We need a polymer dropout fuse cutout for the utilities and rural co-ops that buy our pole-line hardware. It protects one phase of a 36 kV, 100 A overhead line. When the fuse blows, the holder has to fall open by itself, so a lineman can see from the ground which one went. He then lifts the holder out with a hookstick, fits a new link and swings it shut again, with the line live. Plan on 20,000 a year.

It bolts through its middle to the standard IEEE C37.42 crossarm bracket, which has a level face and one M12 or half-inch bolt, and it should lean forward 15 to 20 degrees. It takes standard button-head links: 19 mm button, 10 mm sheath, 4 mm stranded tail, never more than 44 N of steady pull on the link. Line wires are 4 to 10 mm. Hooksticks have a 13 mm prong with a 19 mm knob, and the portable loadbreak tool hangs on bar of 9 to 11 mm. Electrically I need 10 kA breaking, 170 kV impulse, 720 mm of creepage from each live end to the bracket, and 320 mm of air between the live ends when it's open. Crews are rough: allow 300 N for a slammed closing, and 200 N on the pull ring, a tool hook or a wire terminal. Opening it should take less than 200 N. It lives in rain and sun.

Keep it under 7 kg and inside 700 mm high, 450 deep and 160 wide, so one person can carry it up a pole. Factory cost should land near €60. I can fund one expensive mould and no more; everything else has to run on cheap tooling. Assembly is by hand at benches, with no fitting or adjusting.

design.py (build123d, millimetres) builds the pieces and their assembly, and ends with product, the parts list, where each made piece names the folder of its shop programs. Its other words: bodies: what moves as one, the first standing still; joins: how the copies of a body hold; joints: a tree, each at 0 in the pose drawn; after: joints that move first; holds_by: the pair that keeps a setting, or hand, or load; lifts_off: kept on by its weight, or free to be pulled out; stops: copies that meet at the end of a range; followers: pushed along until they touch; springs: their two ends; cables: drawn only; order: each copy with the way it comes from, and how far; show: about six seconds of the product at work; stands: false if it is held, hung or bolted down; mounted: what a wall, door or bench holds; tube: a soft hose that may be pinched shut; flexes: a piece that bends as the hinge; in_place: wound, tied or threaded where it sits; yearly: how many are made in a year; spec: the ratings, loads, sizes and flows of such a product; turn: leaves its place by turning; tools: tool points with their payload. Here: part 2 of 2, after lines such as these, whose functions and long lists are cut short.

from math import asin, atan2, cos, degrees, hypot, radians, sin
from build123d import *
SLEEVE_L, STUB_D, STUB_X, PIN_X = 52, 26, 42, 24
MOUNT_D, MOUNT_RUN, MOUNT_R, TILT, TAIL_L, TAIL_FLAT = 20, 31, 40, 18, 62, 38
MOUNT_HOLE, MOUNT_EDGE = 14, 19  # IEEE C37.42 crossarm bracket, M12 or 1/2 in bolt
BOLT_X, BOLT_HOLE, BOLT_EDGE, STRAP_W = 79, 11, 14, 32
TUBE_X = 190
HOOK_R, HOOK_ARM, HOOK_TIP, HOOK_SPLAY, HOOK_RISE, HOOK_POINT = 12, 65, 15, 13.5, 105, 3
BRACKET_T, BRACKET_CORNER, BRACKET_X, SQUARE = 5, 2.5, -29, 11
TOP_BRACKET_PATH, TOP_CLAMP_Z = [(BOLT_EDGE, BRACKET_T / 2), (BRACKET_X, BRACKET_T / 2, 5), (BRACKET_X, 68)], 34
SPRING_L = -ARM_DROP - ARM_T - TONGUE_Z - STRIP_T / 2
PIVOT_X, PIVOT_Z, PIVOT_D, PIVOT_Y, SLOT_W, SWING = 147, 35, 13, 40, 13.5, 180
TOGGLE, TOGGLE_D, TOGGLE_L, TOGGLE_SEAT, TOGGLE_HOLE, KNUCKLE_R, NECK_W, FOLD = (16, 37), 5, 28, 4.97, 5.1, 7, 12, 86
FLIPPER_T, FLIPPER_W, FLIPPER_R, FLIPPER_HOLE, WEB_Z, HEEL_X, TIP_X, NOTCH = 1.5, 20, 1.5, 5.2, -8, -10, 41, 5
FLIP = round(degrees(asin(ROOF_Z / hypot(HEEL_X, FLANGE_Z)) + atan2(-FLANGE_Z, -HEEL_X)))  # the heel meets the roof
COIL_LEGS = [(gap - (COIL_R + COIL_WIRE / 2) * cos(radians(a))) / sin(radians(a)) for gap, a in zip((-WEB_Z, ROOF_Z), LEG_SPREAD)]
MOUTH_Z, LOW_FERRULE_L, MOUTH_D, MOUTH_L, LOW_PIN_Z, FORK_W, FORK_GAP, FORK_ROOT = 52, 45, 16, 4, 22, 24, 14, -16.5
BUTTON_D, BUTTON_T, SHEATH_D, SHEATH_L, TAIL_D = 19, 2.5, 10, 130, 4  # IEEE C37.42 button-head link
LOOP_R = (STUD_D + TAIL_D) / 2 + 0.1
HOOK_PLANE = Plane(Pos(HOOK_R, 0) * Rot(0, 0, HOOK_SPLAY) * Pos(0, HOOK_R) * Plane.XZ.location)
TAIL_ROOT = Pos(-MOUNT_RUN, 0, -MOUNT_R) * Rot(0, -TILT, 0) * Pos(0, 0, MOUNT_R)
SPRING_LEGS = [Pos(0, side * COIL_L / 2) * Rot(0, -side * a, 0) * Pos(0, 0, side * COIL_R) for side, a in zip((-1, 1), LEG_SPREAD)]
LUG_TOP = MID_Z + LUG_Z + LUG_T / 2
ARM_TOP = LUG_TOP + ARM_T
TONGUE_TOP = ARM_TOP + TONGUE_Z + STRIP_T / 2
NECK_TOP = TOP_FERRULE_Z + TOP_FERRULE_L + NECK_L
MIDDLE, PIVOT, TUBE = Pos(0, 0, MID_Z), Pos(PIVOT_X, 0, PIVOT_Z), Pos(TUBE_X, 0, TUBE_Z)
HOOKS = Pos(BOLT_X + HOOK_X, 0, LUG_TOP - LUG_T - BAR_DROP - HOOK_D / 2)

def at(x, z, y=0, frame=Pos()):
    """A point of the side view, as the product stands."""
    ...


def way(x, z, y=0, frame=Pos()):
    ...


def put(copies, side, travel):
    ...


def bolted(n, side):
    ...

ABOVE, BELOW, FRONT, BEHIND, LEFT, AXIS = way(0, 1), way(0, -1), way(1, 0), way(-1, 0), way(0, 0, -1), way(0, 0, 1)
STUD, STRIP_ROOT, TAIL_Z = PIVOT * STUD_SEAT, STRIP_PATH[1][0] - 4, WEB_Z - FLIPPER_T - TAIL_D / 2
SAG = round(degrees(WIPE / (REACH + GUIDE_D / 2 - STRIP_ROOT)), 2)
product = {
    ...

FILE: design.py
    "stops": [
        {"joint": "swing", "at": SWING, "between": ["Bottom ferrule-1", "Hinge-1"]},
        {"joint": "flip", "at": 0, "between": ["Flipper-1", "Trunnion-1"]},
        {"joint": "flip", "at": FLIP, "between": ["Flipper-1", "Trunnion-1"]},
        {"joint": "toggle", "at": 0, "between": ["Bottom ferrule-1", "Trunnion-1"]},
        {"joint": "toggle", "at": -FOLD, "between": ["Bottom ferrule-1", "Trunnion-1"]},
        {"joint": "top contact", "at": -SAG, "between": ["Guide pin-1", "Recoil arm-1"]},
    ],
    "springs": [
        {"copy": "Contact spring-1", "from": ["frame", at(TUBE_X, TONGUE_TOP + SPRING_L)], "to": ["top contact", at(TUBE_X, TONGUE_TOP)]},
        {"copy": "Flipper spring-1", "from": ["trunnion", at(COIL_LEGS[1], 0, frame=PIVOT * SPRING_LEGS[1])],
         "to": ["flipper", at(COIL_LEGS[0], 0, frame=PIVOT * SPRING_LEGS[0])]},
    ],
    "cables": [{"d": TAIL_D, "finish": "tin", "through": [  # the link's stranded copper tail
        ["tube", at(TUBE_X, NECK_TOP - SHEATH_L), BELOW],
        ["tube", at(TUBE_X, MOUTH_Z), BELOW],
        ["flipper", at(TIP_X - NOTCH / 2, WEB_Z - FLIPPER_T / 2, frame=PIVOT), way(-0.3, -1)],
        ["flipper", at(TIP_X - 2 * NOTCH, TAIL_Z, frame=PIVOT), BEHIND],
        ["flipper", at(HEEL_X, TAIL_Z, frame=PIVOT), BEHIND],
        ["trunnion", at(0, TAIL_D / 2, LOOP_R, STUD), way(1, 0, frame=STUD)]]}],
    "order": [
        {"put": ["Core rod-1"]},
        {"group": "mount", "steps": [{"put": ["Centre sleeve-1"]}, put("Mounting pin-1", BEHIND, 40)]},
        put("@mount", ABOVE, 280), put("End fitting-1", ABOVE, 40), put("End fitting-2", BELOW, 40),
        {"put": ["Housing-1"], "in_place": "poured"},  # injected and cured in a hot mould
        {"group": "hooks", "steps": [{"put": ["Support bar-1"]}, put("Hook rod-1", BELOW, 40)]},
        {"group": "arm", "steps": [{"put": ["Recoil arm-1"]}, put("Key pin-1", ABOVE, 30)]},
        {"group": "contact set", "steps": [
            {"put": ["Contact strip-1"]},
            put("@arm", LEFT, 40), put("Contact spring-1", LEFT, 40),  # tongs hold the spring short until it is over its two bosses
            put("Guide pin-1", ABOVE, 50)]},
        put("@contact set", ABOVE, 50), put("@hooks", BELOW, 20),
        put("Top terminal-1", ABOVE, 20), put("Washer-4", ABOVE, 80), put("Top bolt-1", ABOVE, 80), *bolted(1, BELOW),
        {"group": "hinge", "steps": [
            {"put": ["Hinge-1"]}, put("Lower contact-1, Lower contact-2", BELOW, 60), put("Backup leaf-1, Backup leaf-2", BELOW, 60),
            *[put(", ".join(f"{name}-{n}" for n in range(1, 5)), BELOW, 60) for name in ("Conical washer", "Contact screw")]]},
        {"group": "hinge bolt", "steps": [{"put": ["Hinge bolt-1"]}, put("Washer-5", ABOVE, 45)]},
        {"group": "terminal", "steps": [{"put": ["Bottom terminal-1"]}, put("Carriage bolt-2", FRONT, 50)]},
        put("@hinge", BELOW, 20), put("@terminal", BELOW, 50), {"put": ["@hinge bolt"], "path": [way(0, -39), way(0, 0, -50)]},
        put("Lock washer-4", ABOVE, 20), put("Nut-4", ABOVE, 20),
        put("Carriage bolt-1", FRONT, 50), put("Clamp-1, Clamp-2", BEHIND, 50), *bolted(2, BEHIND), *bolted(3, BEHIND),
        {"group": "coil", "steps": [{"put": ["Arbor-1"]}, put("Flipper spring-1", LEFT, 20)]},
        {"group": "toggle", "steps": [
            {"put": ["Trunnion-1"]}, put("@coil", BELOW, 30), put("Flipper-1", BELOW, 40), put("Flipper pin-1", LEFT, 100)]},
        {"group": "holder", "steps": [
            {"put": ["Liner-1"]}, {"put": ["Fuse tube-1"], "in_place": "wound"}, put("Top ferrule-1", ABOVE, 60), put("Bottom ferrule-1", BELOW, 50),
            put("Ferrule pin-1", LEFT, 40), put("Ferrule pin-2", BEHIND, 40),
            {"put": ["@toggle"], "path": [way(0, -4.5), way(-60, 0)]}, put("Toggle pin-1", LEFT, 40), put("Fuse link-1", ABOVE, 150), put("Cap-1", ABOVE, 20),
            # The tail comes down the tube with the link, and is led over the flipper and wound under the loosened bolt
            *[put(name, way(0, 1, frame=STUD), 20) for name in ("Link tail-1", "Cable washer-1", "Cable lock washer-1", "Cable bolt-1")]]},
        {"put": ["@holder"], "turn": {"at": at(PIVOT_X, PIVOT_Z), "axis": AXIS, "angle": 150}, "path": [way(0, 40), way(150, 0)]},
    ],
    "show": [
        {"move": {"flip": FLIP}, "seconds": 0.6},
        {"move": {"swing": 30, "toggle": -32}, "seconds": 0.4},
        {"move": {"swing": SWING, "toggle": -5}, "seconds": 1.6},
        {"move": {"toggle": 0}, "seconds": 0.6},
        {"move": {"flip": 0}, "seconds": 0.6},
        {"move": {"swing": 0}, "seconds": 1.8},
    ],
    "stands": False,
    "mounted": ["Mounting pin-1"],
    "spec": {
        "volts": 36000, "amps": 100, "hz": 50, "ka": 10, "bil_kv": 170, "watts_lost": 15, "cooling": "AN", "size": [140, 392, 628], "grams": 6000,
        # The "lug" is the tail for an IEEE C37.42 crossarm bracket, on which the cutout leans forward by TILT
        "mates": [["Mounting pin-1", "lug M12", at(MOUNT_EDGE - TAIL_L, -0.2 * MOUNT_D, frame=MIDDLE * Pos(-PIN_X, 0) * TAIL_ROOT), way(0, -1, frame=TAIL_ROOT)],
                  ["Top ferrule-1", "button-head link 19"], ["Clamp-1", "conductor 4 to 10"], ["Clamp-2", "conductor 4 to 10"]],
        "loads": [{"on": "Guide pin-1", "newtons": 300, "way": BEHIND, "at": at(TUBE_X, TONGUE_TOP)},  # closing slam, from the tongue's lip
                  {"on": "Recoil arm-1", "newtons": 300, "way": BEHIND, "at": at(TUBE_X, LUG_TOP)},  # the same, passed on by the guide pin
                  {"on": "Hook rod-1", "newtons": 200, "way": BELOW, "at": at(HOOK_ARM, 0, frame=HOOKS * HOOK_PLANE.location)},  # loadbreak tool
                  {"on": "Top terminal-1", "newtons": 200, "way": BEHIND, "at": at(BOLT_X + BRACKET_X, ARM_TOP + TOP_CLAMP_Z)}],  # pull of the jumper
        "swap": {"pull": ABOVE, "grip": "Trunnion-1", "release": "swing", "live": True, "tools": True},
    },
}
